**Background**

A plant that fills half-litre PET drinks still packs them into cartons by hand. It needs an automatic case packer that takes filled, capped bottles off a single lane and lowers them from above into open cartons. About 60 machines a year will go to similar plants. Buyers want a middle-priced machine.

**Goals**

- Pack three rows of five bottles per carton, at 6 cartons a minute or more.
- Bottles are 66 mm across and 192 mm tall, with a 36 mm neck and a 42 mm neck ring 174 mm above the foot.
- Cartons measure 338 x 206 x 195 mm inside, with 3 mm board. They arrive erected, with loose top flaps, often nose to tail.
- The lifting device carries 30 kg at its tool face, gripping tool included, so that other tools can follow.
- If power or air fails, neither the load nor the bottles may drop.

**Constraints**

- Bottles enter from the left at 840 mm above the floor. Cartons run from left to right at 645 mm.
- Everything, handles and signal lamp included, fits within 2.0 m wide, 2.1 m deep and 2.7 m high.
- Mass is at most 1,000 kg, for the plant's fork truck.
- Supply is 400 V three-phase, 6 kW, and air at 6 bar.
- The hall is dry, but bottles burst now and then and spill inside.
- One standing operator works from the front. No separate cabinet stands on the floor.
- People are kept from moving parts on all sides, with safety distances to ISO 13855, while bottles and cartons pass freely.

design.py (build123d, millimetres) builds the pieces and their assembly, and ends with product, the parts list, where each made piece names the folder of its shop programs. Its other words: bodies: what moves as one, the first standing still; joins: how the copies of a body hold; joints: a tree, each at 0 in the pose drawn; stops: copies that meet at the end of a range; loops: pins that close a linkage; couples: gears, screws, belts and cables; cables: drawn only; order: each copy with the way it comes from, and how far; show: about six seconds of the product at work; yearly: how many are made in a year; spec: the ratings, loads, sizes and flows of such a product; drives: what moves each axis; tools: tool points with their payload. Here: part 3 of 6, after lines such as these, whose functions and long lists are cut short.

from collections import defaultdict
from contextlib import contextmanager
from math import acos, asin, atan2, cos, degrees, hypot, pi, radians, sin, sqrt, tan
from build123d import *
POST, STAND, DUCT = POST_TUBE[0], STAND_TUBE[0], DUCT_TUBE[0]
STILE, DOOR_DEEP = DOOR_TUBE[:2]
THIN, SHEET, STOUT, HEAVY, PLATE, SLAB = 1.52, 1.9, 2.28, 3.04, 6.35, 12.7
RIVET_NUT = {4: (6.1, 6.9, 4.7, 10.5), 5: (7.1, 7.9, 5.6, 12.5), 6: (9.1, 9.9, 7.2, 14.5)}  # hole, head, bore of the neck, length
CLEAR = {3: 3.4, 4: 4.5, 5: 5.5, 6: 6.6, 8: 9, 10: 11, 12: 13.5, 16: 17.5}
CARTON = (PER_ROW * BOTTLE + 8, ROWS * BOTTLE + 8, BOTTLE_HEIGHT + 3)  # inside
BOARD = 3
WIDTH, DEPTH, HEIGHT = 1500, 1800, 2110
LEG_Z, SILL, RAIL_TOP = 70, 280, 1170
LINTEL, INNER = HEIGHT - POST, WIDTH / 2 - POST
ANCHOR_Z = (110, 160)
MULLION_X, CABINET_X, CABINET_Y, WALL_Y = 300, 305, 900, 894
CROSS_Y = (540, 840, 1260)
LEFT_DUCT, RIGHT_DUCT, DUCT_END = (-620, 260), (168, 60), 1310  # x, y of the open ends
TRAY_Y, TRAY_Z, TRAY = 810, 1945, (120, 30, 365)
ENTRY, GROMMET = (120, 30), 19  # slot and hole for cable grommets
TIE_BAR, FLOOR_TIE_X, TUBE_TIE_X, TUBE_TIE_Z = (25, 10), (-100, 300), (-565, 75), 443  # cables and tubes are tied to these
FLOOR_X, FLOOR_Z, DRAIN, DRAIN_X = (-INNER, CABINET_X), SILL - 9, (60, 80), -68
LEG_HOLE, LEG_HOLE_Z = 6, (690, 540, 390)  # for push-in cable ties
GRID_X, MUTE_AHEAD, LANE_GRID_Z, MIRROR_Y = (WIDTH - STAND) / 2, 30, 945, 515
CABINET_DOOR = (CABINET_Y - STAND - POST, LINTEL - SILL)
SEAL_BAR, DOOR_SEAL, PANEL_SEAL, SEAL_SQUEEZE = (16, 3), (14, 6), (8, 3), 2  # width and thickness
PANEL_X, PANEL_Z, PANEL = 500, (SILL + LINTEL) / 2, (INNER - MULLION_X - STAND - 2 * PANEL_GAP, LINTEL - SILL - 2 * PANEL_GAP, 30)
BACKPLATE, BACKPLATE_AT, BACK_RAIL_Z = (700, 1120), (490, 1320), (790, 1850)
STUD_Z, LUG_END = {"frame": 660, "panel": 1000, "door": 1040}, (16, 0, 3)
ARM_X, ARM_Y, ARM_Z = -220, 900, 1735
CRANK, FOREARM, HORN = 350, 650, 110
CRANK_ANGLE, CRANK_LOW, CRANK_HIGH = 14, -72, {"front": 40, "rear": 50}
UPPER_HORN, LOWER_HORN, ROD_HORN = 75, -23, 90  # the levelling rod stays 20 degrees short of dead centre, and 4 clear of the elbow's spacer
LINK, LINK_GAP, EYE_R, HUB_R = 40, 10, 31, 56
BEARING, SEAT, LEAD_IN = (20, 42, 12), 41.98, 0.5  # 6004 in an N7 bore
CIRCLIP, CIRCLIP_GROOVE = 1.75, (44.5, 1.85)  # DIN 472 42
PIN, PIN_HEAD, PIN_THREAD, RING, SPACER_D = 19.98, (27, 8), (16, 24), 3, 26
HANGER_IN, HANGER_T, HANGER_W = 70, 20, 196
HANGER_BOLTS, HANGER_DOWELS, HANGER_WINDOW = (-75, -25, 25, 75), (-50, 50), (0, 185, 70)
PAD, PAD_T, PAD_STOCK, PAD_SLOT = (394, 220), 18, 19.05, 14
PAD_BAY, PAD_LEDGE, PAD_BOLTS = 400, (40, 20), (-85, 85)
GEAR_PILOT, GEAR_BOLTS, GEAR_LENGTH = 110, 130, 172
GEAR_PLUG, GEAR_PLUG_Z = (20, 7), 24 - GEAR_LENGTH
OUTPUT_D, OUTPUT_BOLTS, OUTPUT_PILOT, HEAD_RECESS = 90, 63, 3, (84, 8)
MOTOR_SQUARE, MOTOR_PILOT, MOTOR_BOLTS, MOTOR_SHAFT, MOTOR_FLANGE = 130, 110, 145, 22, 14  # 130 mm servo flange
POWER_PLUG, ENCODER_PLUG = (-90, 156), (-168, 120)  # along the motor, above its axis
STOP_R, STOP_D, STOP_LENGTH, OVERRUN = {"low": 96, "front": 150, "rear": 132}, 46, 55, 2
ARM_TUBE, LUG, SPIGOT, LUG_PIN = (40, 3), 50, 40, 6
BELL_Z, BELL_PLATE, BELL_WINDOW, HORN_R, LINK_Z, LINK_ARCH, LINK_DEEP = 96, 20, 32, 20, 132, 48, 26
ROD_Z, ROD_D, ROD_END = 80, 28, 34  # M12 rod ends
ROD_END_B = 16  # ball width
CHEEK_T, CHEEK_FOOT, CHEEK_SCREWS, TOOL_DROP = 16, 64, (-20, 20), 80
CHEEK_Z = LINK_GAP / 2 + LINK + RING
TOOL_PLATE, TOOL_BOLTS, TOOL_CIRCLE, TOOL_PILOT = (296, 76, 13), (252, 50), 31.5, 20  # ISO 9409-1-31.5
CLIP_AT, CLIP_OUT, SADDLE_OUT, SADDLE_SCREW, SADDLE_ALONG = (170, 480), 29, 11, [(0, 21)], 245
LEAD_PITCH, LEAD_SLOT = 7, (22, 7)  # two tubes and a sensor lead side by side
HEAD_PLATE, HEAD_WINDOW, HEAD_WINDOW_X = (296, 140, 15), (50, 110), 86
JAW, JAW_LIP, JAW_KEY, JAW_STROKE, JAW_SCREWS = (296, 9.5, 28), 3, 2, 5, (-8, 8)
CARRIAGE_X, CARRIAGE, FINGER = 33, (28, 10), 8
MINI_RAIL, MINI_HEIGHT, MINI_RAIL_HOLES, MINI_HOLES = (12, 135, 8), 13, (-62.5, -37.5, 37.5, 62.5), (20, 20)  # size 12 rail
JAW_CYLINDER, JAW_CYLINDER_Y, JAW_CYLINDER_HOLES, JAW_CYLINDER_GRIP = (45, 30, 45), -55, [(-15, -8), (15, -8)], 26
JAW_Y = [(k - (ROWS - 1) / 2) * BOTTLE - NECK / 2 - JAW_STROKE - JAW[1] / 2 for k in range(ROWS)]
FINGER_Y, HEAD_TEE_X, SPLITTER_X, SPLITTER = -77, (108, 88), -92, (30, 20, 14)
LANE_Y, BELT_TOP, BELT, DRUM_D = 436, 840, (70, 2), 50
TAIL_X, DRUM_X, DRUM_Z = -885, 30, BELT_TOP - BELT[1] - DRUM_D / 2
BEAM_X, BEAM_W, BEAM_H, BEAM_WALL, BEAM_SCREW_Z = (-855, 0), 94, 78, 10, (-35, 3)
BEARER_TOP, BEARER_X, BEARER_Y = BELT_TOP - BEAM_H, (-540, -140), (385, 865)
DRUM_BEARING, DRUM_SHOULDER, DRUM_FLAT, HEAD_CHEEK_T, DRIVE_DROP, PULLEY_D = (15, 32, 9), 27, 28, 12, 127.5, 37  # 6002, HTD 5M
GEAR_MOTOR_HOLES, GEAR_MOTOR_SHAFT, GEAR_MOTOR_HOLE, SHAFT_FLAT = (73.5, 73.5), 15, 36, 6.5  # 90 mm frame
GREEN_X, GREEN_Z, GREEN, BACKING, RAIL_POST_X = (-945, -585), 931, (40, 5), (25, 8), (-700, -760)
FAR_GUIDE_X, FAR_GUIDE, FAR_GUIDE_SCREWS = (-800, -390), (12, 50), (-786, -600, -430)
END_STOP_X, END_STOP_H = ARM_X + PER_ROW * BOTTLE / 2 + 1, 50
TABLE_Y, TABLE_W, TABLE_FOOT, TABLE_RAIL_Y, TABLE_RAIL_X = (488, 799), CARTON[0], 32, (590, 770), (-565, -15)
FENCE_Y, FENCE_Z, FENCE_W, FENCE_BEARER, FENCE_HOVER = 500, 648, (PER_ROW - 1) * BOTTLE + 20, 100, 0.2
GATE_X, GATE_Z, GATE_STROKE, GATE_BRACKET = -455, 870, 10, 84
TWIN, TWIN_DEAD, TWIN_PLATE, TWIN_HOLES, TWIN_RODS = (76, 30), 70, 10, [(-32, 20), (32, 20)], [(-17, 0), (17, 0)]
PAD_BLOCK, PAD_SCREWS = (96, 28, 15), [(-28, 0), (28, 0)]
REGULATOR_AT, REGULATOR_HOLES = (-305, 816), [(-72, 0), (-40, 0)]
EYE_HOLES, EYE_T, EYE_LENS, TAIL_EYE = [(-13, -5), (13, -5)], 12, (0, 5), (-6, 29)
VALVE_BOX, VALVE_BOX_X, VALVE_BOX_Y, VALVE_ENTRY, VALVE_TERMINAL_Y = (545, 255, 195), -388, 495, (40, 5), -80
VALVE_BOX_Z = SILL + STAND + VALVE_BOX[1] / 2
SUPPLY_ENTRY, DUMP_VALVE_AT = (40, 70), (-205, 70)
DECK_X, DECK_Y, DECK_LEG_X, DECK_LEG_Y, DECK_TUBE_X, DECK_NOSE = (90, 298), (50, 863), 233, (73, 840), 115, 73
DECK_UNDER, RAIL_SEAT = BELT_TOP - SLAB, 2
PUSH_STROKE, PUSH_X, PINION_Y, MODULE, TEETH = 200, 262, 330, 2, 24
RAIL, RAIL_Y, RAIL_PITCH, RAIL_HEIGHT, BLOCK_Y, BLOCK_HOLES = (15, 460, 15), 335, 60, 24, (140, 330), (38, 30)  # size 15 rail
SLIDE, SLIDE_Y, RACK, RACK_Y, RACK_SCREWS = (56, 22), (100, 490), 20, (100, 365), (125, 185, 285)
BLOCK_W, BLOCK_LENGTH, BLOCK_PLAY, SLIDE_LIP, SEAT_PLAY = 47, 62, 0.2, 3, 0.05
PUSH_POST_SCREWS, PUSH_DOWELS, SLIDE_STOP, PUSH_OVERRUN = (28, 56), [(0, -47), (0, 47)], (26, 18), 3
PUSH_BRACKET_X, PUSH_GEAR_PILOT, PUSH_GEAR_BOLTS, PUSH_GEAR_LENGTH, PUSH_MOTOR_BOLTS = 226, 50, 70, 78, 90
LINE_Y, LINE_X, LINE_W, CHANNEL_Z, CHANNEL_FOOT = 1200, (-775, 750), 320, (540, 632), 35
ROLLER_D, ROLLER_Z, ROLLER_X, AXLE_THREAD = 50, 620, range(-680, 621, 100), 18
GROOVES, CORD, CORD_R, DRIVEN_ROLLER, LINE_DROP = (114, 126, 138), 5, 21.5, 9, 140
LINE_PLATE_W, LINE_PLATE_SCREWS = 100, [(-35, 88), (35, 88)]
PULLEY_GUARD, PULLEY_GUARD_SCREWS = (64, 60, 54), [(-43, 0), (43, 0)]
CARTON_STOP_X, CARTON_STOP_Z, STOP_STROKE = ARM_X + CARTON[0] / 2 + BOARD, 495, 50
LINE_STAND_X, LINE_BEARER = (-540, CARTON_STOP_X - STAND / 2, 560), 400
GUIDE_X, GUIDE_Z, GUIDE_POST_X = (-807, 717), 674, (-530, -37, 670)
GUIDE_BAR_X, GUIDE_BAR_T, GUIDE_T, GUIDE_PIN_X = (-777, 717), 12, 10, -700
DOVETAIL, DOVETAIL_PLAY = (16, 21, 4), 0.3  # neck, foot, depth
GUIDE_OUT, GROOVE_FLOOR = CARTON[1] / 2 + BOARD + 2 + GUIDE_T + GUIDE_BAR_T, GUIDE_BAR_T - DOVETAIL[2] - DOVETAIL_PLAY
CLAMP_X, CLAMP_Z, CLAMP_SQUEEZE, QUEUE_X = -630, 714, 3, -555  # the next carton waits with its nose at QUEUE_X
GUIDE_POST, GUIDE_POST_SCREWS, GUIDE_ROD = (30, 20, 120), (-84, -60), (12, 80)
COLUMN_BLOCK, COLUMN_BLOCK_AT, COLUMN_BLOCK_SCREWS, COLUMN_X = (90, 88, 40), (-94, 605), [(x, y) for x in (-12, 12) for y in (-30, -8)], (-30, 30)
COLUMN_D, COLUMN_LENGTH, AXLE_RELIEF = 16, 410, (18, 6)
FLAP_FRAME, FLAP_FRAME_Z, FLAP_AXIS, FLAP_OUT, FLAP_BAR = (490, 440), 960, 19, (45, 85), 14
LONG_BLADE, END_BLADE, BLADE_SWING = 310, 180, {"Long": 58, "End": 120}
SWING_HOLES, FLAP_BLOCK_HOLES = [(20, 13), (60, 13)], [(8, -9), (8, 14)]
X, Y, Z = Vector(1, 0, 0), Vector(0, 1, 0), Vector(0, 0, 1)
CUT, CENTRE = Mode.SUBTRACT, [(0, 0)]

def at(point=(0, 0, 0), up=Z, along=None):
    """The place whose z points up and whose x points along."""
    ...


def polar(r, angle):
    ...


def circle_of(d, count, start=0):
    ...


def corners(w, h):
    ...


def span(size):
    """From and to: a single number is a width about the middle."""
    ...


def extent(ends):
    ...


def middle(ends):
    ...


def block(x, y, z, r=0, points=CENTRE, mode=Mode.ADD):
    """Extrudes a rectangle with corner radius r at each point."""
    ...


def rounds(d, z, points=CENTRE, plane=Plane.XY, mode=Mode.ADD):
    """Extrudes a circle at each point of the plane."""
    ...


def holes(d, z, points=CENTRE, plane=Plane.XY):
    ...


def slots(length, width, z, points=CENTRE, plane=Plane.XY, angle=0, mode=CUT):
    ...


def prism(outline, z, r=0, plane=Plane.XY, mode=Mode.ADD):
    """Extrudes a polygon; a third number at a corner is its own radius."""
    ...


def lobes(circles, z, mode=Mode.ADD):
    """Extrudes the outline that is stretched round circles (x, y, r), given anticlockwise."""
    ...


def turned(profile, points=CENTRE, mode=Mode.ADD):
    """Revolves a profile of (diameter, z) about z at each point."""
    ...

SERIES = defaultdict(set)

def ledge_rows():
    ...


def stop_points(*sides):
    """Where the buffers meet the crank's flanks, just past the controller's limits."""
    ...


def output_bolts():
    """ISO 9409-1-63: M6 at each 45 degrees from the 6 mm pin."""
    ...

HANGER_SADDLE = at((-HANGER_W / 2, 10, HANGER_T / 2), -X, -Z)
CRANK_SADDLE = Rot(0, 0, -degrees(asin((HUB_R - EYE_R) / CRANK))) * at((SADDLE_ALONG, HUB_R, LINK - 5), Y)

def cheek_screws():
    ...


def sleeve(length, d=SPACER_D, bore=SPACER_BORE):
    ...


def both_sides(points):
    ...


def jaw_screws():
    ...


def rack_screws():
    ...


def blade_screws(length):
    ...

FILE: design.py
def make_cable_saddle():
    with BuildPart() as saddle:
        block(12, 30, (0, SADDLE_OUT + 7))
        block(12, (0, 27), (0, 3), 2)
        slots(*LEAD_SLOT, 12, [(0, SADDLE_OUT)], Plane.YZ)
        holes(CLEAR[4], (0, 3), SADDLE_SCREW)
    return saddle.part


# ---------------------------------------------------------------- bought: drives

def make_gearbox_case():
    """The mounting face lies at z = 0 and the output points to +z."""
    back = -GEAR_LENGTH
    with BuildPart() as case:
        turned([(0, 18), (GEAR_PILOT - 2, 18), (GEAR_PILOT - 0.04, 17), (GEAR_PILOT - 0.04, 0), (146, 0), (146, -15), (134, -16), (134, -42), (146, -45),
                (146, -118), (138, -124), (112, -124), (112, -132), (0, -132)])
        block(MOTOR_SQUARE, MOTOR_SQUARE, (back, -132), 10)
        turned([(0, 18), (OUTPUT_D + 0.1, 18), (OUTPUT_D + 0.1, -17.95), (112.1, -17.95), (112.1, -40.05), (102, -40.05), (102, -112), (44.1, -112),
                (44.1, -119.95), (62.1, -119.95), (62.1, -134.05), (44.1, -134.05), (44.1, back + 6), (MOTOR_PILOT, back + 6), (MOTOR_PILOT, back), (0, back)], mode=CUT)
        holes(6, (-13, 0), circle_of(GEAR_BOLTS, 8, 22.5))
        holes(8, (back, back + 20), circle_of(MOTOR_BOLTS, 4, 45))
        for side in (-1, 1):  # access to the input's keyed hub
            holes(GEAR_PLUG[0], 2 * GEAR_PLUG[1], [(0, GEAR_PLUG_Z)], Plane.YZ.offset(side * MOTOR_SQUARE / 2))
    return case.part


def make_gearbox_plug():
    d, deep = GEAR_PLUG
    with BuildPart() as plug:
        turned([(0, -deep), (d, -deep), (d, 0), (d + 3, 0), (d + 1, 1.5), (0, 1.5)])
    return plug.part


def make_gearbox_output():
    """Planet carrier with its planets, bearing collar and ISO 9409-1-63 flange."""
    face = HANGER_IN + HANGER_T - LINK - LINK_GAP / 2 + OUTPUT_PILOT
    with BuildPart() as carrier:
        turned([(0, face), (OUTPUT_D - 1, face), (OUTPUT_D - 0.04, face - 0.5), (OUTPUT_D - 0.04, -18), (112, -18), (112, -40), (96, -40), (96, -60), (0, -60)])
        rounds(38, (-100, -60), circle_of(60, 3))
        holes(40, (face - 6, face))
        holes(6, (face - 13, face), output_bolts())
        holes(6, (face - 8, face), [(OUTPUT_BOLTS / 2, 0)])
    return carrier.part


def make_gearbox_sun():
    back = 7 - GEAR_LENGTH
    with BuildPart() as sun:
        turned([(0, -60.5), (20, -60.5), (20, -108), (44, -108), (44, -120), (62, -120), (62, -134), (44, -134), (44, back), (MOTOR_SHAFT, back), (MOTOR_SHAFT, back + 50), (0, back + 50)])
        block((0, 14), 8, (back, back + 50), mode=CUT)
    return sun.part


def servo_case(square, pilot, bolts, screw, flange, length, seams):
    """Flange at z = 0, body toward -z, with its corners relieved for the screws, and a seam at each end shield."""
    block(square, square, (-length, 0), 8)
    for z in seams:
        block(square, square, (z - 1.5, z), mode=CUT)
        block(square - 2, square - 2, (z - 1.5, z), 7)
    rounds(pilot - 0.04, (0, 3))
    holes(CLEAR[screw], (-flange, 0), circle_of(bolts, 4, 45))
    block(5 * screw, 5 * screw, (-length, -flange), screw, circle_of(bolts + 3.6 * screw, 4, 45), CUT)


def make_arm_motor_case():
    (power_z, power_y), (encoder_z, encoder_y) = POWER_PLUG, ENCODER_PLUG
    with BuildPart() as case:
        servo_case(MOTOR_SQUARE, MOTOR_PILOT, MOTOR_BOLTS, 8, MOTOR_FLANGE, 148, (-24, -112))
        turned([(0, -148), (112, -148), (112, -184), (100, -192), (0, -192)])
        block(MOTOR_SQUARE + 1, 44, (-100, -30))
        rounds(30, (-power_y, -60), [(0, power_z)], Plane.XZ)
        turned([(0, power_z - 18), (26, power_z - 18), (34, power_z - 12), (34, power_z + 40), (24, power_z + 46), (22, power_z + 75), (0, power_z + 75)], [(0, power_y)])
        rounds(28, (-encoder_y, -50), [(0, encoder_z)], Plane.XZ)
        rounds(32, (-45, 17), [(encoder_y, encoder_z)], Plane.YZ)
        turned([(0, 3), (25.2, 3), (25.2, -2), (52, -2), (52, -17), (112, -17), (112, -104), (47, -104), (47, -118), (100, -118), (100, -186), (0, -186)], mode=CUT)
    return case.part


def make_arm_motor_stator():
    with BuildPart() as stator:
        turned([(70, -20), (104, -20), (104, -30), (112, -30), (112, -92), (104, -92), (104, -102), (70, -102), (70, -92), (65, -92), (65, -30), (70, -30)])
    return stator.part


def make_arm_motor_rotor():
    with BuildPart() as rotor:
        turned([(0, 55), (MOTOR_SHAFT - 1, 55), (MOTOR_SHAFT, 54.5), (MOTOR_SHAFT, 4), (25, 4), (25, -17), (30, -17), (30, -30), (64, -30), (64, -92), (26, -92),
                (26, -104), (20, -104), (20, -152), (10, -152), (10, -178), (0, -178)])
        block((0, 13.9), 7.96, (10, 50))
    return rotor.part


def make_motor_front_bearing():  # 6205
    return sleeve(15, 52, 25.06)


def make_motor_rear_bearing():  # 6204
    return sleeve(14, 47, 20.06)


def make_arm_motor_brake():
    return sleeve(32, 96, 20.2)


def make_arm_motor_encoder():
    with BuildPart() as encoder:
        turned([(22, 0), (58, 0), (58, 30), (10.2, 30), (10.2, 4), (22, 4)])
    return encoder.part


def stop_sleeve(d, length, screw):
    with BuildPart() as buffer:
        rounds(d, (0, length))
        holes(CLEAR[screw], (0, length))
        holes(1.5 * screw + 2, (length - screw, length))
    return buffer.part


def make_crank_buffer():
    return stop_sleeve(STOP_D, STOP_LENGTH, 16)


def make_slide_buffer():
    return stop_sleeve(*SLIDE_STOP, 8)


def profile_rail(size, screws, d, sink):
    w, length, h = size
    with BuildPart() as rail:
        block(w, length, (0, h))
        block(2, length, (0.5 * h, 0.75 * h), points=both_sides([(w / 2, 0)]), mode=CUT)
        holes(CLEAR[d], (0, h), screws)
        holes(1.5 * d + 1.5, (h - sink, h), screws)
    return rail.part


def rail_block(rail, w, length, gap, height, pattern, d, deep):
    h = rail[2]
    with BuildPart() as carriage:
        block(w, length, (gap, height), 1)
        block(rail[0] + 0.1, length, (0, h + 0.05), mode=CUT)
        block(1.8, length, (0.5 * h + 0.05, 0.75 * h - 0.05), points=both_sides([(rail[0] / 2, 0)]))
        holes(d, (height - deep, height), corners(*pattern))
    return carriage.part


def make_jaw_rail():
    return profile_rail(MINI_RAIL, [(0, y) for y in MINI_RAIL_HOLES], 3, 4.5)


def make_jaw_block():
    return rail_block(MINI_RAIL, 27, 45, 3, MINI_HEIGHT, MINI_HOLES, 3, 3.5)


def pusher_rail_screws():
    return [(0, (k + 0.5) * RAIL_PITCH) for k in range(-4, 4)]


def make_pusher_rail():
    return profile_rail(RAIL, pusher_rail_screws(), 4, 5.3)


def make_pusher_block():
    return rail_block(RAIL, BLOCK_W, BLOCK_LENGTH, 4.3, RAIL_HEIGHT, BLOCK_HOLES, 5, RAIL_HEIGHT)


def make_rack():
    pitch, lean = pi * MODULE, tan(radians(20))
    line, half = RACK - MODULE, pi * MODULE / 4 + 0.05
    with BuildPart() as rack:
        block(RACK, RACK_Y, (0, RACK))
        with BuildSketch(Plane.YZ):
            with Locations(*[(PINION_Y + k * pitch, line) for k in range(-36, 6)]):
                Polygon(*[(side * (half + z * lean), z) for side, z in ((-1, -1.25 * MODULE), (1, -1.25 * MODULE), (1, MODULE), (-1, MODULE))], align=None)
        extrude(amount=RACK, both=True, mode=CUT)
        holes(6, (0, 11), rack_screws())
    return rack.part


def make_pinion():
    r = MODULE * TEETH / 2
    base = r * cos(radians(20))

    def involute(radius):
        return degrees(tan(acos(min(base / radius, 1))) - acos(min(base / radius, 1)))

    flank = [(q, 90 / TEETH - 0.1 + involute(r) - involute(q)) for q in (r - 1.25 * MODULE, base, r - 0.35 * MODULE, r, r + MODULE / 2, r + MODULE)]
    tooth = [(q, -a) for q, a in flank] + flank[::-1]
    with BuildPart() as pinion:
        prism([polar(q, a + 360 * k / TEETH) for k in range(TEETH) for q, a in tooth], RACK)
        rounds(34, (RACK / 2, RACK / 2 + 12))
        holes(16, 60)
        block((0, 10.3), 5, 60, mode=CUT)
        holes(5, (-17, 0), [(0, RACK / 2 + 6)], Plane.XZ)
    return pinion.part


def make_pusher_gearbox():
    with BuildPart() as case:
        turned([(0, 5), (PUSH_GEAR_PILOT, 5), (PUSH_GEAR_PILOT, 0), (62, 0), (62, -35), (76, -35), (76, -58), (0, -58)])
        block(62, 62, (-12, 0), 5)
        block(80, 80, (-PUSH_GEAR_LENGTH, -58), 8)
        turned([(0, 5), (16.1, 5), (16.1, -19.9), (40.2, -19.9), (40.2, -50.1), (26.2, -50.1), (26.2, 4 - PUSH_GEAR_LENGTH), (70, 4 - PUSH_GEAR_LENGTH), (70, -PUSH_GEAR_LENGTH),
                (0, -PUSH_GEAR_LENGTH)], mode=CUT)
        holes(5, (-12, 0), circle_of(PUSH_GEAR_BOLTS, 4, 45))
        holes(5, (-PUSH_GEAR_LENGTH, 15 - PUSH_GEAR_LENGTH), circle_of(PUSH_MOTOR_BOLTS, 4, 45))
    return case.part


def make_pusher_output():
    tip = PUSH_X - PUSH_BRACKET_X + RACK / 2 + 12
    with BuildPart() as shaft:
        turned([(0, tip), (15, tip), (15.98, tip - 0.5), (15.98, -20), (40, -20), (40, -44), (0, -44)])
        block((0, 10), 4.98, (tip - 32, tip - 3))
    return shaft.part


def make_pusher_sun():
    back = 5 - PUSH_GEAR_LENGTH
    with BuildPart() as sun:
        turned([(0, -44.2), (36, -44.2), (36, -50), (26, -50), (26, back), (19, back), (19, back + 26), (0, back + 26)])
        block((0, 11.6), 6, (back, back + 26), mode=CUT)
    return sun.part


def make_pusher_motor():
    with BuildPart() as case:
        servo_case(80, 70, PUSH_MOTOR_BOLTS, 5, 8, 100, (-14, -70))
        block(22, (40, 54), (-50, -24), 3)
        block(20, (40, 52), (-94, -72), 3)
        turned([(0, 3), (19.1, 3), (19.1, -13.9), (41, -13.9), (41, -70.1), (0, -70.1)], mode=CUT)
    return case.part


def make_pusher_rotor():
    with BuildPart() as rotor:
        turned([(0, 30), (18, 30), (19, 29.5), (19, -14), (40, -14), (40, -70), (0, -70)])
        block((0, 11.5), 5.96, (8, 28))
    return rotor.part


def make_gear_motor():
    with BuildPart() as case:
        block(90, 90, (-75, 0), 6)
        turned([(0, 5), (34, 5), (34, -75), (88, -75), (88, -196), (76, -205), (0, -205)])
        block((-72, -36), 56, (-150, -90), 4)
        turned([(0, 5), (15.1, 5), (15.1, -19.9), (56, -19.9), (56, -40.1), (0, -40.1)], mode=CUT)
        holes(6, (-18, 0), corners(*GEAR_MOTOR_HOLES))
    return case.part


def make_gear_motor_shaft():
    with BuildPart() as shaft:
        turned([(0, 56), (14, 56), (GEAR_MOTOR_SHAFT - 0.02, 55.5), (GEAR_MOTOR_SHAFT - 0.02, -20), (54, -20), (54, -40), (0, -40)])
        block((SHAFT_FLAT, 10), 20, (18, 56), mode=CUT)
    return shaft.part


def pulley_hub(length):
    holes(GEAR_MOTOR_SHAFT + 0.02, (0, length))
    holes(5, (0, 14), [(0, 4)], Plane.YZ)


def make_timing_pulley():
    with BuildPart() as pulley:
        turned([(0, 0), (27, 0), (27, 8), (42, 8), (42, 9.5), (PULLEY_D, 9.5), (PULLEY_D, 26.5), (42, 26.5), (42, 28), (0, 28)])
        holes(3.2, (9.5, 26.5), circle_of(PULLEY_D - 1, 24))
        pulley_hub(28)
    return pulley.part


def cord_groove(z):
    with Locations((0, 0, z)):
        Torus(CORD_R + 0.1, CORD / 2 + 0.1, mode=CUT)
    turned([(2 * CORD_R, z - 2.7), (ROLLER_D + 1, z - 3.5), (ROLLER_D + 1, z + 3.5), (2 * CORD_R, z + 2.7)], mode=CUT)


def make_cord_pulley():
    with BuildPart() as pulley:
        turned([(0, 0), (27, 0), (27, 10), (ROLLER_D, 10), (ROLLER_D, 22), (0, 22)])
        cord_groove(16)
        pulley_hub(22)
    return pulley.part


def flat_belt(centres, d, t, w):
    with BuildPart() as belt:
        lobes([(0, 0, d / 2 + t), (centres, 0, d / 2 + t)], w)
        lobes([(0, 0, d / 2), (centres, 0, d / 2)], w, CUT)
    return belt.part


def make_bottle_belt():
    return flat_belt(DRUM_X - TAIL_X, DRUM_D, BELT[1], BELT[0])


def make_timing_belt():
    return flat_belt(DRIVE_DROP, PULLEY_D, 1.7, 15)


def round_belt(centres):
    with BuildPart() as belt:
        for x, way in ((0, 180), (centres, -180)):
            with BuildSketch(Plane.YZ.offset(x)):
                with Locations((CORD_R, 0)):
                    Circle(CORD / 2)
            revolve(axis=Axis((x, 0, 0), Z * way), revolution_arc=180)
        rounds(CORD, (0, centres), both_sides([(CORD_R, 0)]), Plane.YZ)
    return belt.part


def make_roller_belt():
    return round_belt(ROLLER_X.step)


def make_line_belt():
    return round_belt(LINE_DROP)


def roller_shell(half, hub):
    """Steel tube with a bearing cartridge in each end, round an axle of 15."""
    rounds(ROLLER_D, 2 * half)
    holes(15.1, 2 * half)
    holes(ROLLER_D - 3, (12 - half, half - hub))


def roller_axle(half, shell, hub):
    rounds(15, 2 * half)
    for z in (12.1 - shell, shell - hub - 2.1):
        rounds(20, (z, z + 2))
    holes(8, (-half, AXLE_THREAD - half))
    holes(8, (half - AXLE_THREAD, half))


def make_carton_roller():
    with BuildPart() as roller:
        roller_shell(LINE_W / 2 - 8, 46)
        for z in GROOVES:
            cord_groove(z)
    return roller.part


def make_carton_roller_axle():
    with BuildPart() as axle:
        roller_axle(LINE_W / 2 - HEAVY, LINE_W / 2 - 8, 46)
    return axle.part


def make_tail_drum():
    with BuildPart() as drum:
        roller_shell(BELT[0] / 2 + 1, 12)
    return drum.part


def make_tail_axle():
    with BuildPart() as axle:
        roller_axle(BEAM_W / 2, BELT[0] / 2 + 1, 12)
    return axle.part


# ---------------------------------------------------------------- layout: every copy, in the order of assembly

PLACES, BODIES, JOINS, JOINTS, STOPS, COUPLES, DRIVES = defaultdict(list), defaultdict(list), [], [], [], [], []
SCREWS, DOWELS, RIVET_NUTS, BENCH_OF, ORDER = {}, {}, {}, {}, []
BENCHES, MOVING = [ORDER], ["frame"]
OVER = Rot(180, 0, 0)


def point(place, x=0, y=0, z=0):
    return (place * Pos(x, y, z)).position


def heading(place, way=Z):
    return point(place, *way) - place.position


def listed(vector):
    return [round(v, 4) + 0 for v in vector]


def copy(piece, place, body=None):
    PLACES[piece].append(place)
    BODIES[body or MOVING[-1]].append(name := f"{piece}-{len(PLACES[piece])}")
    return name


def put(names, way, travel=80):
    """way is the side that they come from, or a list of straight moves from their place outward."""
    route = {"path": [listed(move) for move in way]} if isinstance(way, list) else {"from": listed(way), "travel": travel}
    BENCHES[-1].append({"put": names, **route} if BENCHES[-1] else {"put": names})
    BENCH_OF.update(dict.fromkeys(names, BENCHES[-1]))
    return names


def fit(piece, place, way=None, travel=80, body=None, **joins):
    """One copy in a step of its own; it comes along its z unless a way is given."""
    name = put([copy(piece, place, body)], heading(place) if way is None else way, travel)[0]
    JOINS.extend([name, other, how] for how, others in joins.items() for other in others)
    return name


def wind(piece, place):
    BENCHES[-1].append({"put": [name := copy(piece, place)], "in_place": "wound"})
    return name


@contextmanager
def bench(name, way=Z, travel=120):
    """What is fitted inside is built aside, and then goes in as one."""
    BENCHES.append([])
    yield
    steps = BENCHES.pop()
    BENCHES[-1].append({"group": name, "steps": steps})
    put(["@" + name], way, travel)


@contextmanager
def moving(body):
    MOVING.append(body)
    yield
    MOVING.pop()


def pierce(name, spot, d, depth):
    """Adds a hole, down the z of that spot, to the series of a copy's piece."""
    piece, _, number = name.rpartition("-")
    local = PLACES[piece][int(number) - 1].inverse() * spot
    SERIES[piece].add((d, depth, tuple(listed(local.position)), tuple(listed(heading(local, -Z)))))

def rivet_nuts(host, d, spots):
    """Set flush in a thin wall as soon as it is welded and coated; the posts' thicker wall takes the long ones."""
    length = RIVET_NUT[d][3] + 3 * (" post-" in host)
    RIVET_NUTS[piece := f"Rivet nut M{d}x{length}"] = d, length
    body = next(body for body, members in BODIES.items() if host in members)
    for spot in spots:
        pierce(host, spot, RIVET_NUT[d][0], 6)
    names = [copy(piece, spot, body) for spot in spots]
    JOINS.extend([name, host, "crimp"] for name in names)
    welded = {name for *pair, how in JOINS if how == "weld" for name in pair}
    steps, before = BENCH_OF[host], welded if host in welded else {host}
    last = max(k for k, step in enumerate(steps) if before.intersection(step.get("put", ())))
    steps.insert(last + 1, {"put": names, "from": listed(heading(spots[0])), "travel": length + 2})


def screws(kind, d, length, place, points=CENTRE, z=0, over=False, through=(), into=None, grip=None, travel=None):
    """Screws whose heads bear at height z of the place; over turns them to come from below.

    They go into tapped holes, or into rivet nuts that lie a grip under their heads. All that move or carry a drive are set with medium threadlocker.
    """
    SCREWS[piece := f"{kind} screw M{d}x{length}"] = kind, d, length
    spots = [place * Pos(x, y, z) * Rot(180 * over, 0, 0) for x, y in points]
    for spot in spots:
        for name in through:
            pierce(name, spot, CLEAR[d], length + 4)
        if into and not grip:
            pierce(into, spot, d, length + 4)
    if grip:
        rivet_nuts(into, d, [spot * Pos(0, 0, -grip) for spot in spots])
    return put([copy(piece, spot) for spot in spots], heading(spots[0]), travel or length + 3)


def dowel(d, length, place, host, way=None):
    DOWELS[piece := f"Dowel {d}x{length}"] = d, length
    return fit(piece, place, way, length + 5, press=[host])


def grommet(host, spot, piece="Round grommet"):
    pierce(host, spot, GROMMET, 6)
    fit(piece, spot, travel=20, snap=[host])


# Welded on before coating, and masked
EARTH_STUDS = {"frame": at((MULLION_X + 30, POST, STUD_Z["frame"]), Y, Z), "panel": at((PANEL_X - 80, SHEET, STUD_Z["panel"]), Y, -Z),
               "door": at((WIDTH / 2 - STOUT, POST + 40, STUD_Z["door"]), -X, -Z)}


def earth_lug(stud):
    fit("Earth lug", EARTH_STUDS[stud] * Pos(0, 0, 1), travel=15)
    fit("Earth nut", EARTH_STUDS[stud] * Pos(0, 0, 2), travel=15)


def joint(name, on, place, way=Z, travel=None, kind="hinge", moves=None, **more):
    JOINTS.append({"name": name, "type": kind, "on": on, "moves": moves or name, "at": listed(place.position), "axis": listed(heading(place, way)),
                   **({"range": list(travel)} if travel else {}), **more})


def drive(name, by, rated, peak, speed, **more):
    DRIVES.append({"joint": name, "by": by, "rated": rated, "peak": peak, "speed": speed, **more})


def stroke(name, on, place, way, travel, by, force, speed):
    """An air cylinder's slide, which its own end caps stop."""
    joint(name, on, place, way, travel, "slide")
    STOPS.extend({"joint": name, "at": end, "between": by} for end in travel)
    drive(name, by, force, force, speed)


REBATE = at((WIDTH / 2 - DOOR_DEEP - DOOR_SEAL[1] + SEAL_SQUEEZE, POST + CABINET_DOOR[0] / 2, PANEL_Z), X)  # carries the cabinet door's seal


def lay_frame():
    """One weldment, MIG welded and ground flush, then powder coated."""
    post_x, post_y = span(WIDTH - POST), (POST / 2, DEPTH - POST / 2)
    levels = {"sill": SILL - POST / 2, "lintel": HEIGHT - POST / 2}

    def post(end, side, way, beams):
        x, y = post_x[side == "right"], post_y[end == "Rear"]
        name = fit(f"{end} {side} post", Pos(x, y, LEG_Z + SLAB), way, weld=beams)
        fit("Foot plate", Pos(x, y, LEG_Z), -Z, 40, weld=[name])
        fit("Post cap", Pos(x, y, HEIGHT - HEAVY), weld=[name])
        for z in ANCHOR_Z:  # for the transport brackets
            pierce(name, at((x, DEPTH * (end == "Rear"), z), Y if end == "Rear" else -Y), 10, 8)
        return name

    def tie_holes(leg, x, y, heights=LEG_HOLE_Z):
        for z in heights:
            pierce(leg, at((x, y - STAND / 2, z), -Y), LEG_HOLE, 6)

    first = post("Front", "left", Z, [])
    front = [fit(f"Front {level}", at((-INNER, post_y[0], z), X), weld=[first]) for level, z in levels.items()]
    second = post("Front", "right", X, front)
    left, right = [[fit(f"{side} {level}", at((x, POST, z), Y), weld=[host]) for level, z in levels.items()] for side, x, host in zip(("Left", "Right"), post_x, (first, second))]
    edge = (WIDTH - STAND) / 2
    mullion = fit("Front mullion", at((MULLION_X + STAND / 2, post_y[0], SILL), Z, Y), -Y, 120, weld=front)
    side = fit("Side mullion", Pos(edge, CABINET_Y - STAND / 2, SILL), X, weld=right)
    cross = [fit("Cross beam", at((-INNER, y, SILL - STAND / 2), X), Z, weld=[left[0], right[0]]) for y in CROSS_Y]
    fit("Front floor", Pos(0, 0, FLOOR_Z), -Z, 120, weld=[front[0], cross[0]])
    fit("Middle floor", Pos(0, 0, FLOOR_Z), -Z, 120, weld=cross[:2])
    corner = Pos(CABINET_X, WALL_Y, SILL)
    floor = fit("Cabinet floor", corner, weld=right[:1])
    wall = fit("Cabinet wall", corner, Y, 200, weld=[mullion, side, floor])  # the cabinet's seams are welded tight, and the roof is bedded on sealant
    for y, host in zip(span(CABINET_DOOR[0] - SEAL_BAR[0]), (second, side)):
        fit("Seal stile", REBATE * at((y, 0, -SEAL_BAR[1]), Z, Y), weld=[host])
    for z, host in zip(span(CABINET_DOOR[1] - SEAL_BAR[0]), right):
        fit("Seal rail", REBATE * Pos(0, z, -SEAL_BAR[1]), weld=[host])
    for z in BACK_RAIL_Z:
        fit("Backplate rail", at((CABINET_X + SHEET + DOOR_DEEP / 2, BACKPLATE_AT[0] - BACKPLATE[0] / 2, z), Y, Z), X, weld=[wall])
    third = post("Rear", "left", Y, left)
    rear = [fit(f"Rear {level}", at((-INNER, post_y[1], z), X), Y, weld=[third]) for level, z in levels.items()]
    fourth = post("Rear", "right", Y, right + rear)
    fit("Line floor", Pos(0, 0, FLOOR_Z), -Z, 120, weld=cross[1:])
    fit("Rear floor", Pos(0, 0, FLOOR_Z), -Z, 120, weld=[cross[2], rear[0]])
    rail = fit("Left rail", at((-edge, POST, RAIL_TOP - STAND / 2), Y), -X, weld=[first, third])
    fit("Mirror post", at((-GRID_X, MIRROR_Y, 0), Y, Z), -X, weld=[left[0], rail])
    fit("Right rail", at((edge, CABINET_Y, RAIL_TOP - STAND / 2), Y), X, weld=[side, fourth])
    roof = [fit("Roof beam", at((ARM_X + x, POST, levels["lintel"]), Y, Z), Z, 120, weld=[front[1], rear[1]]) for x in span(PAD_BAY + STAND)]
    for x, beam in zip(ledge_rows(), roof):
        fit("Pad ledge", at((ARM_X + x, ARM_Y, LINTEL + PAD_T), Z, Y), weld=[beam])
    sleepers = [fit("Left sleeper", at((*LEFT_DUCT, SILL + STAND / 2), Y), Z, weld=cross), fit("Right sleeper", at((*RIGHT_DUCT, SILL + DUCT / 2), Y), Z, weld=cross + front[:1])]
    fit("Front sleeper", at(Vector(*LEFT_DUCT, SILL) + Vector(1, 1, 1) * (STAND / 2), X), Z, weld=sleepers)
    bearers = []
    for x in BEARER_X:
        legs = [fit("Infeed leg", Pos(x, VALVE_BOX_Y + STAND / 2, SILL), weld=cross[:1]), fit("Table leg", Pos(x, CROSS_Y[1], SILL), weld=cross[1:2])]
        tie_holes(legs[0], x, VALVE_BOX_Y + STAND / 2, LEG_HOLE_Z[:1])
        tie_holes(legs[1], x, CROSS_Y[1])
        bearers.append(fit("Infeed bearer", at((x, BEARER_Y[0], BEARER_TOP - STAND / 2), Y), Z, weld=legs))
        fit("Stand cap", at((x, BEARER_Y[0], BEARER_TOP - STAND / 2), -Y), weld=bearers[-1:])
    fit("Fence bearer", at((BEARER_X[1] - STAND / 2, FENCE_Y + (TWIN[1] + DOOR_DEEP) / 2, FENCE_Z + TWIN_HOLES[0][1]), -X, Z), weld=legs[:1])
    for y in TABLE_RAIL_Y:
        fit("Table rail", at((TABLE_RAIL_X[0], y, BEARER_TOP + DOOR_DEEP / 2), X), Z, weld=bearers)
    ends = []
    for y, host in zip(DECK_LEG_Y, (front[0], cross[1])):
        leg = fit("Deck leg", Pos(DECK_LEG_X, y, SILL), weld=[host])
        tie_holes(leg, DECK_LEG_X, y)
        ends.append(fit("Deck cross tube", at((DECK_NOSE, y, DECK_UNDER - STAND / 2), X), Z, weld=[leg]))
        fit("Stand cap", at((DECK_NOSE, y, DECK_UNDER - STAND / 2), -X), weld=ends[-1:])
    for x in (DECK_TUBE_X, DECK_LEG_X):
        fit("Deck tube", at((x, DECK_LEG_Y[0] + STAND / 2, DECK_UNDER - STAND / 2), Y), Z, weld=ends)
    for x, piece in zip(LINE_STAND_X, ("Line bearer", "Stop bearer", "Line bearer")):
        leg = fit("Line leg", Pos(x, CROSS_Y[2], SILL), weld=cross[2:])
        fit(piece, at((x, LINE_Y - LINE_BEARER / 2, CHANNEL_Z[0] - STAND / 2), Y), Z, weld=[leg])
    fit("Cable tray", Pos(CABINET_X, TRAY_Y, TRAY_Z), -Z, weld=[wall])
    for x in FLOOR_TIE_X:
        fit("Floor tie bar", at((x, middle(CROSS_Y[:2]), SILL - STAND), -Z, Y), weld=cross[:2])
    fit("Tube tie bar", Pos(0, CROSS_Y[1] + (STAND + TIE_BAR[0]) / 2, TUBE_TIE_Z), Y, weld=["Table leg-1", "Table leg-2"])
    fit("Earth stud", EARTH_STUDS["frame"], weld=[mullion])
    for k, (x, y) in enumerate((x, y) for x in post_x for y in post_y):
        with bench(f"foot {k + 1}", -Z, 70):
            fit("Levelling foot", Pos(x, y, 0))
            fit("Foot nut", Pos(x, y, LEG_Z - 18), travel=90)


# Each side of the arm has its own frame: x outward along the level crank, y up, z from its gearbox toward the other
SIDES = {"front": at((ARM_X, ARM_Y, ARM_Z), -X, -Y), "rear": at((ARM_X, ARM_Y, ARM_Z), X, Y)}
ELBOW = polar(CRANK, CRANK_ANGLE)
WRIST_DROP = sqrt(FOREARM ** 2 - ELBOW[0] ** 2) - ELBOW[1]
ALONG_CRANK, ALONG_FOREARM = Rot(0, 0, CRANK_ANGLE), Rot(0, 0, degrees(atan2(-WRIST_DROP - ELBOW[1], -ELBOW[0])))
WRIST = SIDES["front"] * Pos(0, -WRIST_DROP)
HEAD = Pos(ARM_X, ARM_Y, ARM_Z - WRIST_DROP - TOOL_DROP)
HEAD_SPLITTER = HEAD * Pos(SPLITTER_X, 0, TOOL_PLATE[2])
GEAR_Z, CRANK_Z = -HANGER_IN - HANGER_T, -LINK_GAP / 2 - LINK
MOTOR_Z = GEAR_Z - GEAR_LENGTH
ANCHOR = SIDES["front"] * Pos(*polar(HORN, UPPER_HORN))
ROD_TOP, ROD_FOOT = [place * Pos(*polar(ROD_HORN, LOWER_HORN), ROD_Z) for place in (SIDES["front"] * Pos(*ELBOW), WRIST)]


def bearing_pair(host, place, pin_body):
    """Two 6004 bearings, pressed in from both sides against circlips, with the spacer between their inner rings."""
    fit("Bore circlip", place * Pos(0, 0, BEARING[2]), -heading(place), 20)
    fit("Bearing spacer", place * Pos(0, 0, BEARING[2]), travel=40, body=pin_body)
    fit("Bore circlip", place * Pos(0, 0, LINK - BEARING[2] - CIRCLIP), travel=20)
    for z, way in ((0, -1), (LINK - BEARING[2], 1)):
        spot = place * Pos(0, 0, z)
        outer, _ = put([copy("Pivot bearing outer", spot), copy("Pivot bearing inner", spot, pin_body)], heading(place) * way, 20)
        JOINS.append([outer, host, "press"])


def lock_pin(place, z):
    fit("Thrust ring", place * Pos(0, 0, z), travel=32)
    fit("Pin nut", place * Pos(0, 0, z + RING), travel=30)


SADDLES = {"front": SIDES["front"] * Pos(0, 0, GEAR_Z) * HANGER_SADDLE, "rear": SIDES["rear"] * ALONG_CRANK * Pos(0, 0, CRANK_Z) * CRANK_SADDLE}


def lay_shoulder(side):
    frame, crank, rotor = SIDES[side], f"{side} crank", f"{side} rotor"
    gear, motor, arm = frame * Pos(0, 0, GEAR_Z), frame * Pos(0, 0, MOTOR_Z), frame * ALONG_CRANK * Pos(0, 0, CRANK_Z)
    top = frame * at((0, LINTEL - ARM_Z, GEAR_Z + HANGER_T / 2), Y)
    with bench(f"{side} shoulder", -Z, 300):
        hanger = fit("Hanger", gear)
        for x in HANGER_DOWELS:
            dowel(8, 24, top * Pos(x, 0, -12), hanger)
        housing, output, sun = put([copy("Gearbox case", gear), copy("Gearbox output", gear * ALONG_CRANK, crank), copy("Gearbox sun", gear, rotor)], -heading(frame))
        for out in (-X, X):
            fit("Gearbox plug", gear * at(out * (MOTOR_SQUARE / 2) + Z * GEAR_PLUG_Z, out), travel=15, press=[housing])
        screws("Cap", 6, 30, gear, circle_of(GEAR_BOLTS, 8, 22.5), HANGER_T)
        case, stator, shaft, *_ = put([copy("Arm motor case", motor), copy("Arm motor stator", motor), copy("Arm motor rotor", motor, rotor),
                                       copy("Motor front bearing", motor * Pos(0, 0, -17)), copy("Motor rear bearing", motor * Pos(0, 0, -118)),
                                       copy("Arm motor brake", motor * Pos(0, 0, -150)), copy("Arm motor encoder", motor * Pos(0, 0, -150) * OVER)], -heading(frame))
        screws("Cap", 8, 30, motor, circle_of(MOTOR_BOLTS, 4, 45), -MOTOR_FLANGE, True)
        put([copy("Crank buffer", frame * Pos(*p, -HANGER_IN)) for p in stop_points(side)], heading(frame))
        screws("Cap", 16, 60, frame, stop_points(side), STOP_LENGTH - 16 - HANGER_IN)
        if side == "rear":
            fit("Anchor pin", ANCHOR * Pos(0, 0, HANGER_IN), X, 140)
        with moving(crank):
            dowel(6, 20, arm * Pos(OUTPUT_BOLTS / 2, 0, OUTPUT_PILOT - 8), output)
            fit("Crank", arm)
            screws("Cap", 6, 40, arm, output_bolts(), LINK - HEAD_RECESS[1])  # class 12.9
        with moving(crank if side == "rear" else "frame"):
            fit("Cable saddle", SADDLES[side], travel=20)
            screws("Button", 4, 10, SADDLES[side], SADDLE_SCREW, 3)
    screws("Cap", 10, 40, top, [(x, 0) for x in HANGER_BOLTS], PAD_T)
    joint(f"{side} shoulder", "frame", arm, travel=(CRANK_LOW - CRANK_ANGLE, CRANK_HIGH[side] - CRANK_ANGLE), moves=crank)
    joint(rotor, "frame", motor)
    COUPLES.append({"follows": rotor, "drive": f"{side} shoulder", "ratio": 31, "between": [sun, output], "unit": True})
    drive(f"{side} shoulder", [stator, shaft], 185, 550, 580, brake=True)  # 6.4 and 19 N m x 31 x 0.94, before the drive's torque limit of 300 N m; 3000 rpm


def lay_forearm(side):
    frame, crank, body = SIDES[side], f"{side} crank", f"{side} forearm"
    elbow = frame * Pos(*ELBOW)
    arm = elbow * ALONG_FOREARM * Pos(0, 0, LINK_GAP / 2)
    axis = arm * at((0, 0, LINK / 2), X, Y)
    with moving(crank):
        fit(f"{side.title()} elbow pin", elbow * Pos(0, 0, CRANK_Z), -heading(frame), 220)
        fit("Link spacer", elbow * Pos(0, 0, -LINK_GAP / 2), travel=180)
    with moving(body), bench(body, heading(frame), 170):
        tube = fit("Forearm tube", axis)
        for z in CLIP_AT * (side == "rear"):
            fit("Hose clamp", axis * Pos(0, 0, z), travel=FOREARM - z, clamp=[tube])
        for end, pin_body in ((arm, crank), (arm * Pos(FOREARM, 0) * Rot(0, 0, 180), "wrist")):
            eye = fit("Forearm eye", end, heading(end, -X), glue=[tube])
            dowel(LUG_PIN, 40, end * Pos(LUG + SPIGOT / 2, 0), eye)
            bearing_pair(eye, end, pin_body)
    joint(f"{side} elbow", crank, arm * Pos(0, 0, LINK / 2), moves=body)


def lay_arm():
    pad = Pos(ARM_X, ARM_Y, LINTEL)
    fit("Drive pad", pad, [-Z * 25, -Y * (ARM_Y + PAD[1])])
    for k, x in enumerate(ledge_rows()):
        screws("Cap", 12, 35, pad, [(x, y) for y in PAD_BOLTS], PAD_T + PAD_LEDGE[1], through=[f"Pad ledge-{k + 1}"])
    for side in SIDES:
        lay_shoulder(side)
    lay_forearm("rear")
    with moving("rear crank"):
        lock_pin(SIDES["rear"] * Pos(*ELBOW), -CRANK_Z)
    # The wrist is stacked on its pin, which lines up both cheeks before the tool plate joins them
    with moving("wrist"):
        with bench("wrist pin", X, 170):
            fit("Wrist pin", WRIST * Pos(0, 0, -CHEEK_Z - CHEEK_T))
            fit("Plain cheek", WRIST * Pos(0, 0, -CHEEK_Z - CHEEK_T), travel=160)
            fit("Thrust ring", WRIST * Pos(0, 0, -CHEEK_Z), travel=150)
        fit("Link spacer", WRIST * Pos(0, 0, -LINK_GAP / 2), travel=110)
    lay_forearm("front")
    with moving("wrist"):
        fit("Thrust ring", WRIST * Pos(0, 0, CHEEK_Z - RING))
        with bench("horn cheek", -X, 60):
            dowel(5, 20, HEAD * at((-CHEEK_Z - CHEEK_T / 2, 0, TOOL_PLATE[2] + 12), -Z), fit("Horn cheek", WRIST * Pos(0, 0, CHEEK_Z)))
        lock_pin(WRIST, CHEEK_Z + CHEEK_T)
        with bench("tool plate", -Z):
            fit("Tool plate", HEAD)
            for x in HEAD_TEE_X:
                fit("Head tee", HEAD * Pos(x, 0, TOOL_PLATE[2]), travel=15)
            fit("Sensor splitter", HEAD_SPLITTER)
            screws("Cap", 4, 25, HEAD_SPLITTER, z=SPLITTER[2])
        screws("Cap", 8, 20, HEAD, cheek_screws(), 8.5, True, travel=40)
    joint("wrist", "front forearm", WRIST * Pos(0, 0, (LINK + LINK_GAP) / 2))
    elbow, horn = SIDES["front"] * Pos(*ELBOW), ANCHOR * Pos(*ELBOW)
    fit("Bell spacer", elbow * Pos(0, 0, -CRANK_Z), travel=130, body="front crank")
    with moving("bell crank"), bench("bell crank", -X):
        bearing_pair(fit("Bell crank", elbow * Pos(0, 0, BELL_Z)), elbow * Pos(0, 0, BELL_Z), "front crank")
        fit("Horn pin", horn * Pos(0, 0, BELL_Z), X, 120)
        fit("Horn spacer", horn * Pos(0, 0, BELL_Z + BELL_PLATE), travel=100)
    with moving("front crank"):
        lock_pin(elbow, BELL_Z + LINK)
    joint("bell crank", "front crank", elbow * Pos(0, 0, BELL_Z + LINK / 2))
    fit("Anchor spacer", ANCHOR * Pos(0, 0, -GEAR_Z), travel=120)
    with moving("upper link"), bench("upper link", -X, 80):
        link = fit("Upper link", ANCHOR * ALONG_CRANK * Pos(0, 0, LINK_Z))
        bearing_pair(link, ANCHOR * Pos(0, 0, LINK_Z), "frame")
        bearing_pair(link, horn * Pos(0, 0, LINK_Z), "bell crank")
    lock_pin(ANCHOR, LINK_Z + LINK)
    with moving("bell crank"):
        lock_pin(horn, LINK_Z + LINK)
    joint("upper link", "frame", ANCHOR * Pos(0, 0, LINK_Z + LINK / 2))
    with moving("levelling rod"), bench("levelling rod", -Y):
        fit("Levelling rod", ROD_TOP * ALONG_FOREARM * at(up=X))
        for end, body, hand in ((ROD_TOP * ALONG_FOREARM, "bell crank", ""), (ROD_FOOT * ALONG_FOREARM * Rot(0, 0, 180), "wrist", " LH")):
            with bench(f"rod end at the {body}", heading(end, -X), 30):
                eye = end * at(up=-X)
                put([copy(f"Rod end{hand}", eye), copy(f"Rod end ball{hand}", eye, body)], Z)
                fit(f"Jam nut{hand}", end * at((ROD_END - 6, 0, 0), X), travel=30)
    for end, body, side in ((ROD_TOP, "bell crank", OVER), (ROD_FOOT, "wrist", Pos())):
        with moving(body):
            fit("Rod spacer", end * side * OVER * Pos(0, 0, ROD_END_B / 2), -Y, 40)
            screws("Cap", 12, 40, end * side, z=ROD_END_B / 2)
    joint("levelling rod", "bell crank", ROD_TOP)


def lay_head():
    under = -HEAD_PLATE[2]
    with moving("wrist"):
        with bench("head", -Z, 60):
            plate = fit("Head plate", HEAD)
            fit("Centring ring", HEAD * Pos(0, 0, -5), travel=15)
            dowel(5, 20, HEAD * Pos(TOOL_CIRCLE / 2, 0, -12), plate)
            sides = {"front jaws": HEAD, "rear jaws": HEAD * Rot(0, 0, 180)}
            for body, side in sides.items():
                rail, cylinder = side * Pos(CARRIAGE_X, 0, under) * OVER, side * Pos(CARRIAGE_X, JAW_CYLINDER_Y)
                put([copy("Jaw rail", rail), copy("Jaw block", rail, body)], -Z)
                screws("Cap", 3, 10, rail, [(0, y) for y in MINI_RAIL_HOLES], MINI_RAIL[2] - 4.5)
                pair = put([copy("Jaw cylinder", cylinder), copy("Jaw piston", cylinder, body)], Z)
                screws("Cap", 4, 35, cylinder, JAW_CYLINDER_HOLES, JAW_CYLINDER_GRIP)
                stroke(body, "wrist", rail, -Y, (0, JAW_STROKE), pair, 370, 50)  # 6 bar on the rod side, less friction
            for body, side in sides.items():
                carriage = side * Pos(CARRIAGE_X, 0, under - MINI_HEIGHT)
                with moving(body):
                    with bench(body, heading(side, X), 320):
                        fit("Jaw carriage", carriage)
                        put([copy("Jaw", side * Pos(0, y, under - MINI_HEIGHT - CARRIAGE[1] + JAW_KEY)) for y in JAW_Y], -Z)
                        screws("Cap", 4, 16, carriage, jaw_screws())
                    screws("Cap", 3, 10, carriage, corners(*MINI_HOLES), 3 - CARRIAGE[1], True)
                    screws("Cap", 5, 16, side * at((CARRIAGE_X, FINGER_Y - FINGER, JAW_CYLINDER[2] / 2), -Y))
        screws("Cap", 8, 25, HEAD, corners(*TOOL_BOLTS), TOOL_PLATE[2])


def photo_eye(place, into=None, piece="Photo eye", way=None):
    fit(piece, place, way, 30)
    screws("Cap", 3, 16, place, EYE_HOLES, EYE_T, into=into)


def pulley(piece, place, body):
    with moving(body):
        name = fit(piece, place, travel=45)
        screws("Set", 5, 6, place * at((SHAFT_FLAT + 6, 0, 4), X))
    return name


def gear_motor(name, place, plate):
    pair = put([copy("Gear motor", place), copy("Gear motor shaft", place, name)], -heading(place))
    screws("Cap", 6, 20, place, corners(*GEAR_MOTOR_HOLES), plate)
    joint(name, "frame", place, -Z)
    drive(name, pair, 6.8, 10, 810)  # 120 W, 1350 rpm, 10:1


def twin_cylinder(name, kind, place, travel, into):
    """travel is counted from the pose as drawn. Gives the place of its end plate's face."""
    rods = place * Pos(0, 0, -travel[0])
    pair = put([copy(f"{kind} cylinder", place), copy(f"{kind} rods", rods, name)], heading(place, -Y), 40)
    screws("Cap", 5, 45, place * at((0, -TWIN[1] / 2, 0), -Y), TWIN_HOLES, into=into, grip=TWIN[1])
    stroke(name, "frame", place * Pos(0, 0, TWIN_DEAD), Z, travel, pair, 450, 200)
    return rods * Pos(0, 0, TWIN_DEAD + extent(travel) + TWIN_PLATE)


def padded_cylinder(name, *mounting):
    pad = twin_cylinder(name, *mounting)
    with moving(name):
        fit("Stop pad", pad, travel=20)
        screws("Cap", 5, 16, pad, PAD_SCREWS, PAD_BLOCK[2] - 7, travel=50)


def rail_eye(x, out):
    """An eye on the back of a carton rail, which looks over it."""
    return at((x, LINE_Y + out.Y * GUIDE_OUT, GUIDE_Z + GREEN[0] / 2), out, Z.cross(out))


STATION = Pos(ARM_X, LINE_Y, 0)
LINE_MOTOR = at((ROLLER_X[DRIVEN_ROLLER], LINE_Y + LINE_W / 2 - HEAVY, ROLLER_Z - LINE_DROP), -Y)
CARTON_STOP = at((CARTON_STOP_X + TWIN[1] / 2, LINE_Y, CARTON_STOP_Z), Z, Y)
CARTON_EYE = rail_eye(CARTON_STOP_X - 35, -Y)
# The side clamps close on the next carton when it reaches the first eye, or when the carton that it follows nose to tail reaches the second
QUEUE_EYES = [rail_eye(x, -Y) for x in (QUEUE_X, QUEUE_X + CARTON[0] + 2 * BOARD)]
CLAMP_OUT = CARTON[1] / 2 + BOARD - CLAMP_SQUEEZE + PAD_BLOCK[2] + TWIN_PLATE + TWIN_DEAD + 2 * GATE_STROKE
CLAMPS = {name: at((CLAMP_X, LINE_Y + out.Y * CLAMP_OUT, CLAMP_Z), -out, Z.cross(out)) for name, out in (("front clamp", -Y), ("rear clamp", Y))}
# Two short-range eyes face each other ahead of each light grid: only what fills the lane covers both and mutes it, until the grid is clear again
MUTING_EYES = {side: [rail_eye(x - MUTE_AHEAD, out) for out in (-Y, Y)] for side, x in (("Left", -GRID_X), ("Right", GRID_X))}
FLAPS = {f"{side} flap": (("Long", LONG_BLADE), ("End", END_BLADE))[k % 2] + (STATION * Rot(0, 0, 90 * k) * Pos(0, CARTON[1 - k % 2] / 2 + FLAP_OUT[1 - k % 2], FLAP_FRAME_Z + PLATE + FLAP_AXIS),)
         for k, side in enumerate(("rear", "left", "front", "right"))}


def lay_carton_line():
    padded_cylinder("carton stop", "Stop", CARTON_STOP, (-STOP_STROKE, 0), "Stop bearer-1")
    with bench("roller conveyor", Z, 200):
        rear = fit("Rear channel", Pos(0, LINE_Y + LINE_W / 2, CHANNEL_Z[0]))
        fit("Line motor plate", LINE_MOTOR)
        screws("Cap", 6, 10, LINE_MOTOR, LINE_PLATE_SCREWS, -HEAVY, True, [rear])
        gear_motor("carton line", LINE_MOTOR, PLATE)
        wheel = pulley("Cord pulley", LINE_MOTOR * Pos(0, 0, LINE_W / 2 - HEAVY - GROOVES[0] - 16), "carton line")
        places, rollers = [at((x, LINE_Y, ROLLER_Z), Y) for x in ROLLER_X], []
        for k, place in enumerate(places):
            rollers.append(put([copy("Carton roller", place, f"roller {k + 1}"), copy("Carton roller axle", place)], -Y, 20)[0])
            screws("Button", 8, 16, place, z=LINE_W / 2)
            joint(f"roller {k + 1}", "frame", place)
        belt = wind("Line belt", places[DRIVEN_ROLLER] * Pos(0, 0, GROOVES[0]) * Rot(0, 0, 90))
        COUPLES.append({"follows": f"roller {DRIVEN_ROLLER + 1}", "drive": "carton line", "between": [rollers[DRIVEN_ROLLER], wheel], "belt": belt})
        for k in sorted(range(len(places) - 1), key=lambda k: abs(k + 0.5 - DRIVEN_ROLLER)):
            led, leader = (k, k + 1) if k < DRIVEN_ROLLER else (k + 1, k)
            belt = wind("Roller belt", places[k] * Pos(0, 0, GROOVES[1 + k % 2]))
            COUPLES.append({"follows": f"roller {led + 1}", "drive": f"roller {leader + 1}", "between": [rollers[led], rollers[leader]], "belt": belt})
        fit("Pulley guard", LINE_MOTOR * Pos(0, 0, PLATE))
        screws("Button", 4, 6, LINE_MOTOR, PULLEY_GUARD_SCREWS, PLATE + THIN)
        front = fit("Front channel", Pos(0, LINE_Y - LINE_W / 2, CHANNEL_Z[0]), -Y)
        screws("Button", 8, 16, at((0, LINE_Y, ROLLER_Z), -Y), [(x, 0) for x in ROLLER_X], LINE_W / 2)  # the axles tie both channels together
    for rail, out, name in zip((front, rear), (-Y, Y), CLAMPS):
        for x, bearer in zip(LINE_STAND_X, ("Line bearer-1", "Stop bearer-1", "Line bearer-2")):
            screws("Cap", 6, 20, Pos(x, LINE_Y + out.Y * (LINE_W / 2 + 22), CHANNEL_Z[0]), z=HEAVY, through=[rail], into=bearer, grip=HEAVY)
        back = at((0, LINE_Y + out.Y * GUIDE_OUT, GUIDE_Z), -out)
        *posts, web = [at((x, LINE_Y + out.Y * LINE_W / 2, GUIDE_Z), out, Z.cross(out)) for x in (*GUIDE_POST_X, CLAMP_X)]
        for post in posts:
            fit("Guide post", post)
            screws("Cap", 6, 35, post, [(0, y) for y in GUIDE_POST_SCREWS], GUIDE_POST[1], into=rail, grip=GUIDE_POST[1])
        with bench(f"guide on the {rail[:-2].lower()}", -out, 60):
            backing = fit("Carton rail bar", back)
            put([copy("Guide rod", back * Pos(x, 0) * OVER) for x in GUIDE_POST_X], out)
            screws("Sunk", 5, 16, back, [(x, 0) for x in GUIDE_POST_X], GROOVE_FLOOR)
            fit("Carton rail", back * Pos(0, 0, GUIDE_BAR_T - DOVETAIL[2]), -X, extent(GUIDE_X))
            screws("Sunk", 5, 20, back, [(GUIDE_PIN_X, 0)], GUIDE_BAR_T + GUIDE_T)
            for eye in (CARTON_EYE, *QUEUE_EYES) * (rail == front):
                photo_eye(eye, backing)
            for pair in MUTING_EYES.values():
                photo_eye(pair[rail == rear], backing, "Muting eye")
        put([copy("Clamp knob", post * at((0, GUIDE_ROD[0] / 2, GUIDE_POST[1] / 2), Y)) for post in posts], Z, 20)
        bracket = fit("Clamp bracket", web * at((0, CLAMP_Z - TWIN[1] / 2 - GUIDE_Z, 0), Y), out)
        screws("Cap", 6, 20, web, [(0, y) for y in GUIDE_POST_SCREWS], HEAVY, through=[bracket], into=rail, grip=HEAVY)
        padded_cylinder(name, "Gate", CLAMPS[name], (0, GATE_STROKE), bracket)
    tops, pinches = [], []
    for rail, turn in ((front, 0), (rear, 180)):
        clamp = STATION * Rot(0, 0, turn) * at((COLUMN_BLOCK_AT[0], -LINE_W / 2, COLUMN_BLOCK_AT[1]), -Y)
        fit("Column block", clamp)
        screws("Cap", 6, 55, clamp, COLUMN_BLOCK_SCREWS, COLUMN_BLOCK[2], into=rail, grip=COLUMN_BLOCK[2])
        for x in COLUMN_X:
            tops.append(clamp * at((x, FLAP_FRAME_Z - COLUMN_BLOCK_AT[1], COLUMN_BLOCK[2] / 2), Y))
            pinches.append(clamp * Pos(x, 0, COLUMN_BLOCK[2] / 2))
    with bench("flap opener", Z, 220):
        ring = fit("Flap frame", STATION * Pos(0, 0, FLAP_FRAME_Z))
        for top in tops:
            fit("Column", top, -Z)
            screws("Button", 8, 20, top, z=PLATE, through=[ring])
        for name, (kind, length, place) in FLAPS.items():
            swing, bearing = place * Pos(length / 2, 0), place * Pos(-length / 2 - 17, 0)
            with bench(name, Z, 160):
                with moving(name):
                    bar = fit(f"{kind} bar", place)
                    dowel(6, 30, place * at((14 - length / 2, 0, 0), -X), bar)
                    fit(f"{kind} blade", place)
                    screws("Button", 4, 10, place, blade_screws(length), FLAP_BAR / 2 + THIN)
                    pair = put([copy("Swing cylinder", swing, "frame"), copy("Swing shaft", swing)], heading(place, X), 30)
                    screws("Set", 4, 5, swing * at((-8, 2.5 + 5, 0), Y))
                fit("Flap bearing", bearing, heading(place, -X), 30)
            screws("Cap", 5, 40, swing, SWING_HOLES, 15, into=ring)
            screws("Cap", 4, 35, bearing, FLAP_BLOCK_HOLES, 11, into=ring)
            joint(name, "frame", swing, -X, (0, BLADE_SWING[kind]))
            drive(name, pair, 1.8, 1.8, 300)
    for place in pinches:
        screws("Set", 8, 12, place, z=COLUMN_D / 2 + 12)


FRONT_WALL, REAR_WALL = LANE_Y - BEAM_W / 2, LANE_Y + BEAM_W / 2
DRIVE_CHEEK = at((DRUM_X, FRONT_WALL, DRUM_Z), -Y)
BELT_MOTOR = DRIVE_CHEEK * Pos(0, -DRIVE_DROP)
GATE = at((GATE_X, LANE_Y - BELT[0] / 2 - 1 - PAD_BLOCK[2] - TWIN_PLATE - TWIN_DEAD - GATE_STROKE, GATE_Z), Y)
REGULATOR = at((REGULATOR_AT[0], FRONT_WALL, REGULATOR_AT[1]), -Y)
INFEED_EYE = at((TAIL_X, FRONT_WALL, DRUM_Z), -Y) * Pos(*TAIL_EYE, PLATE)
ROW_EYE = at((END_STOP_X + SLAB, LANE_Y, BELT_TOP + END_STOP_H / 2), X)
FAR_GUIDE_BACK = at((0, REAR_WALL + (FAR_GUIDE[0] - BEAM_WALL) / 2, BELT_TOP - BELT[1]), Y, -X)
LANE_EYES = (at((RAIL_POST_X[1], FRONT_WALL - SLAB, point(FAR_GUIDE_BACK, 0, FAR_GUIDE[1] + EYE_LENS[1]).Z), -Y, -Z),
             FAR_GUIDE_BACK * Pos(GRID_X + MUTE_AHEAD, FAR_GUIDE[1]))  # these mute the bottle port's grid
FENCE = Pos(ARM_X, FENCE_Y, FENCE_Z)
BOX = at((VALVE_BOX_X, VALVE_BOX_Y, VALVE_BOX_Z), -Y)
TERMINAL, DUMP_VALVE = BOX * Pos(VALVE_ENTRY[0], VALVE_TERMINAL_Y, SHEET), BOX * Pos(*DUMP_VALVE_AT, SHEET)
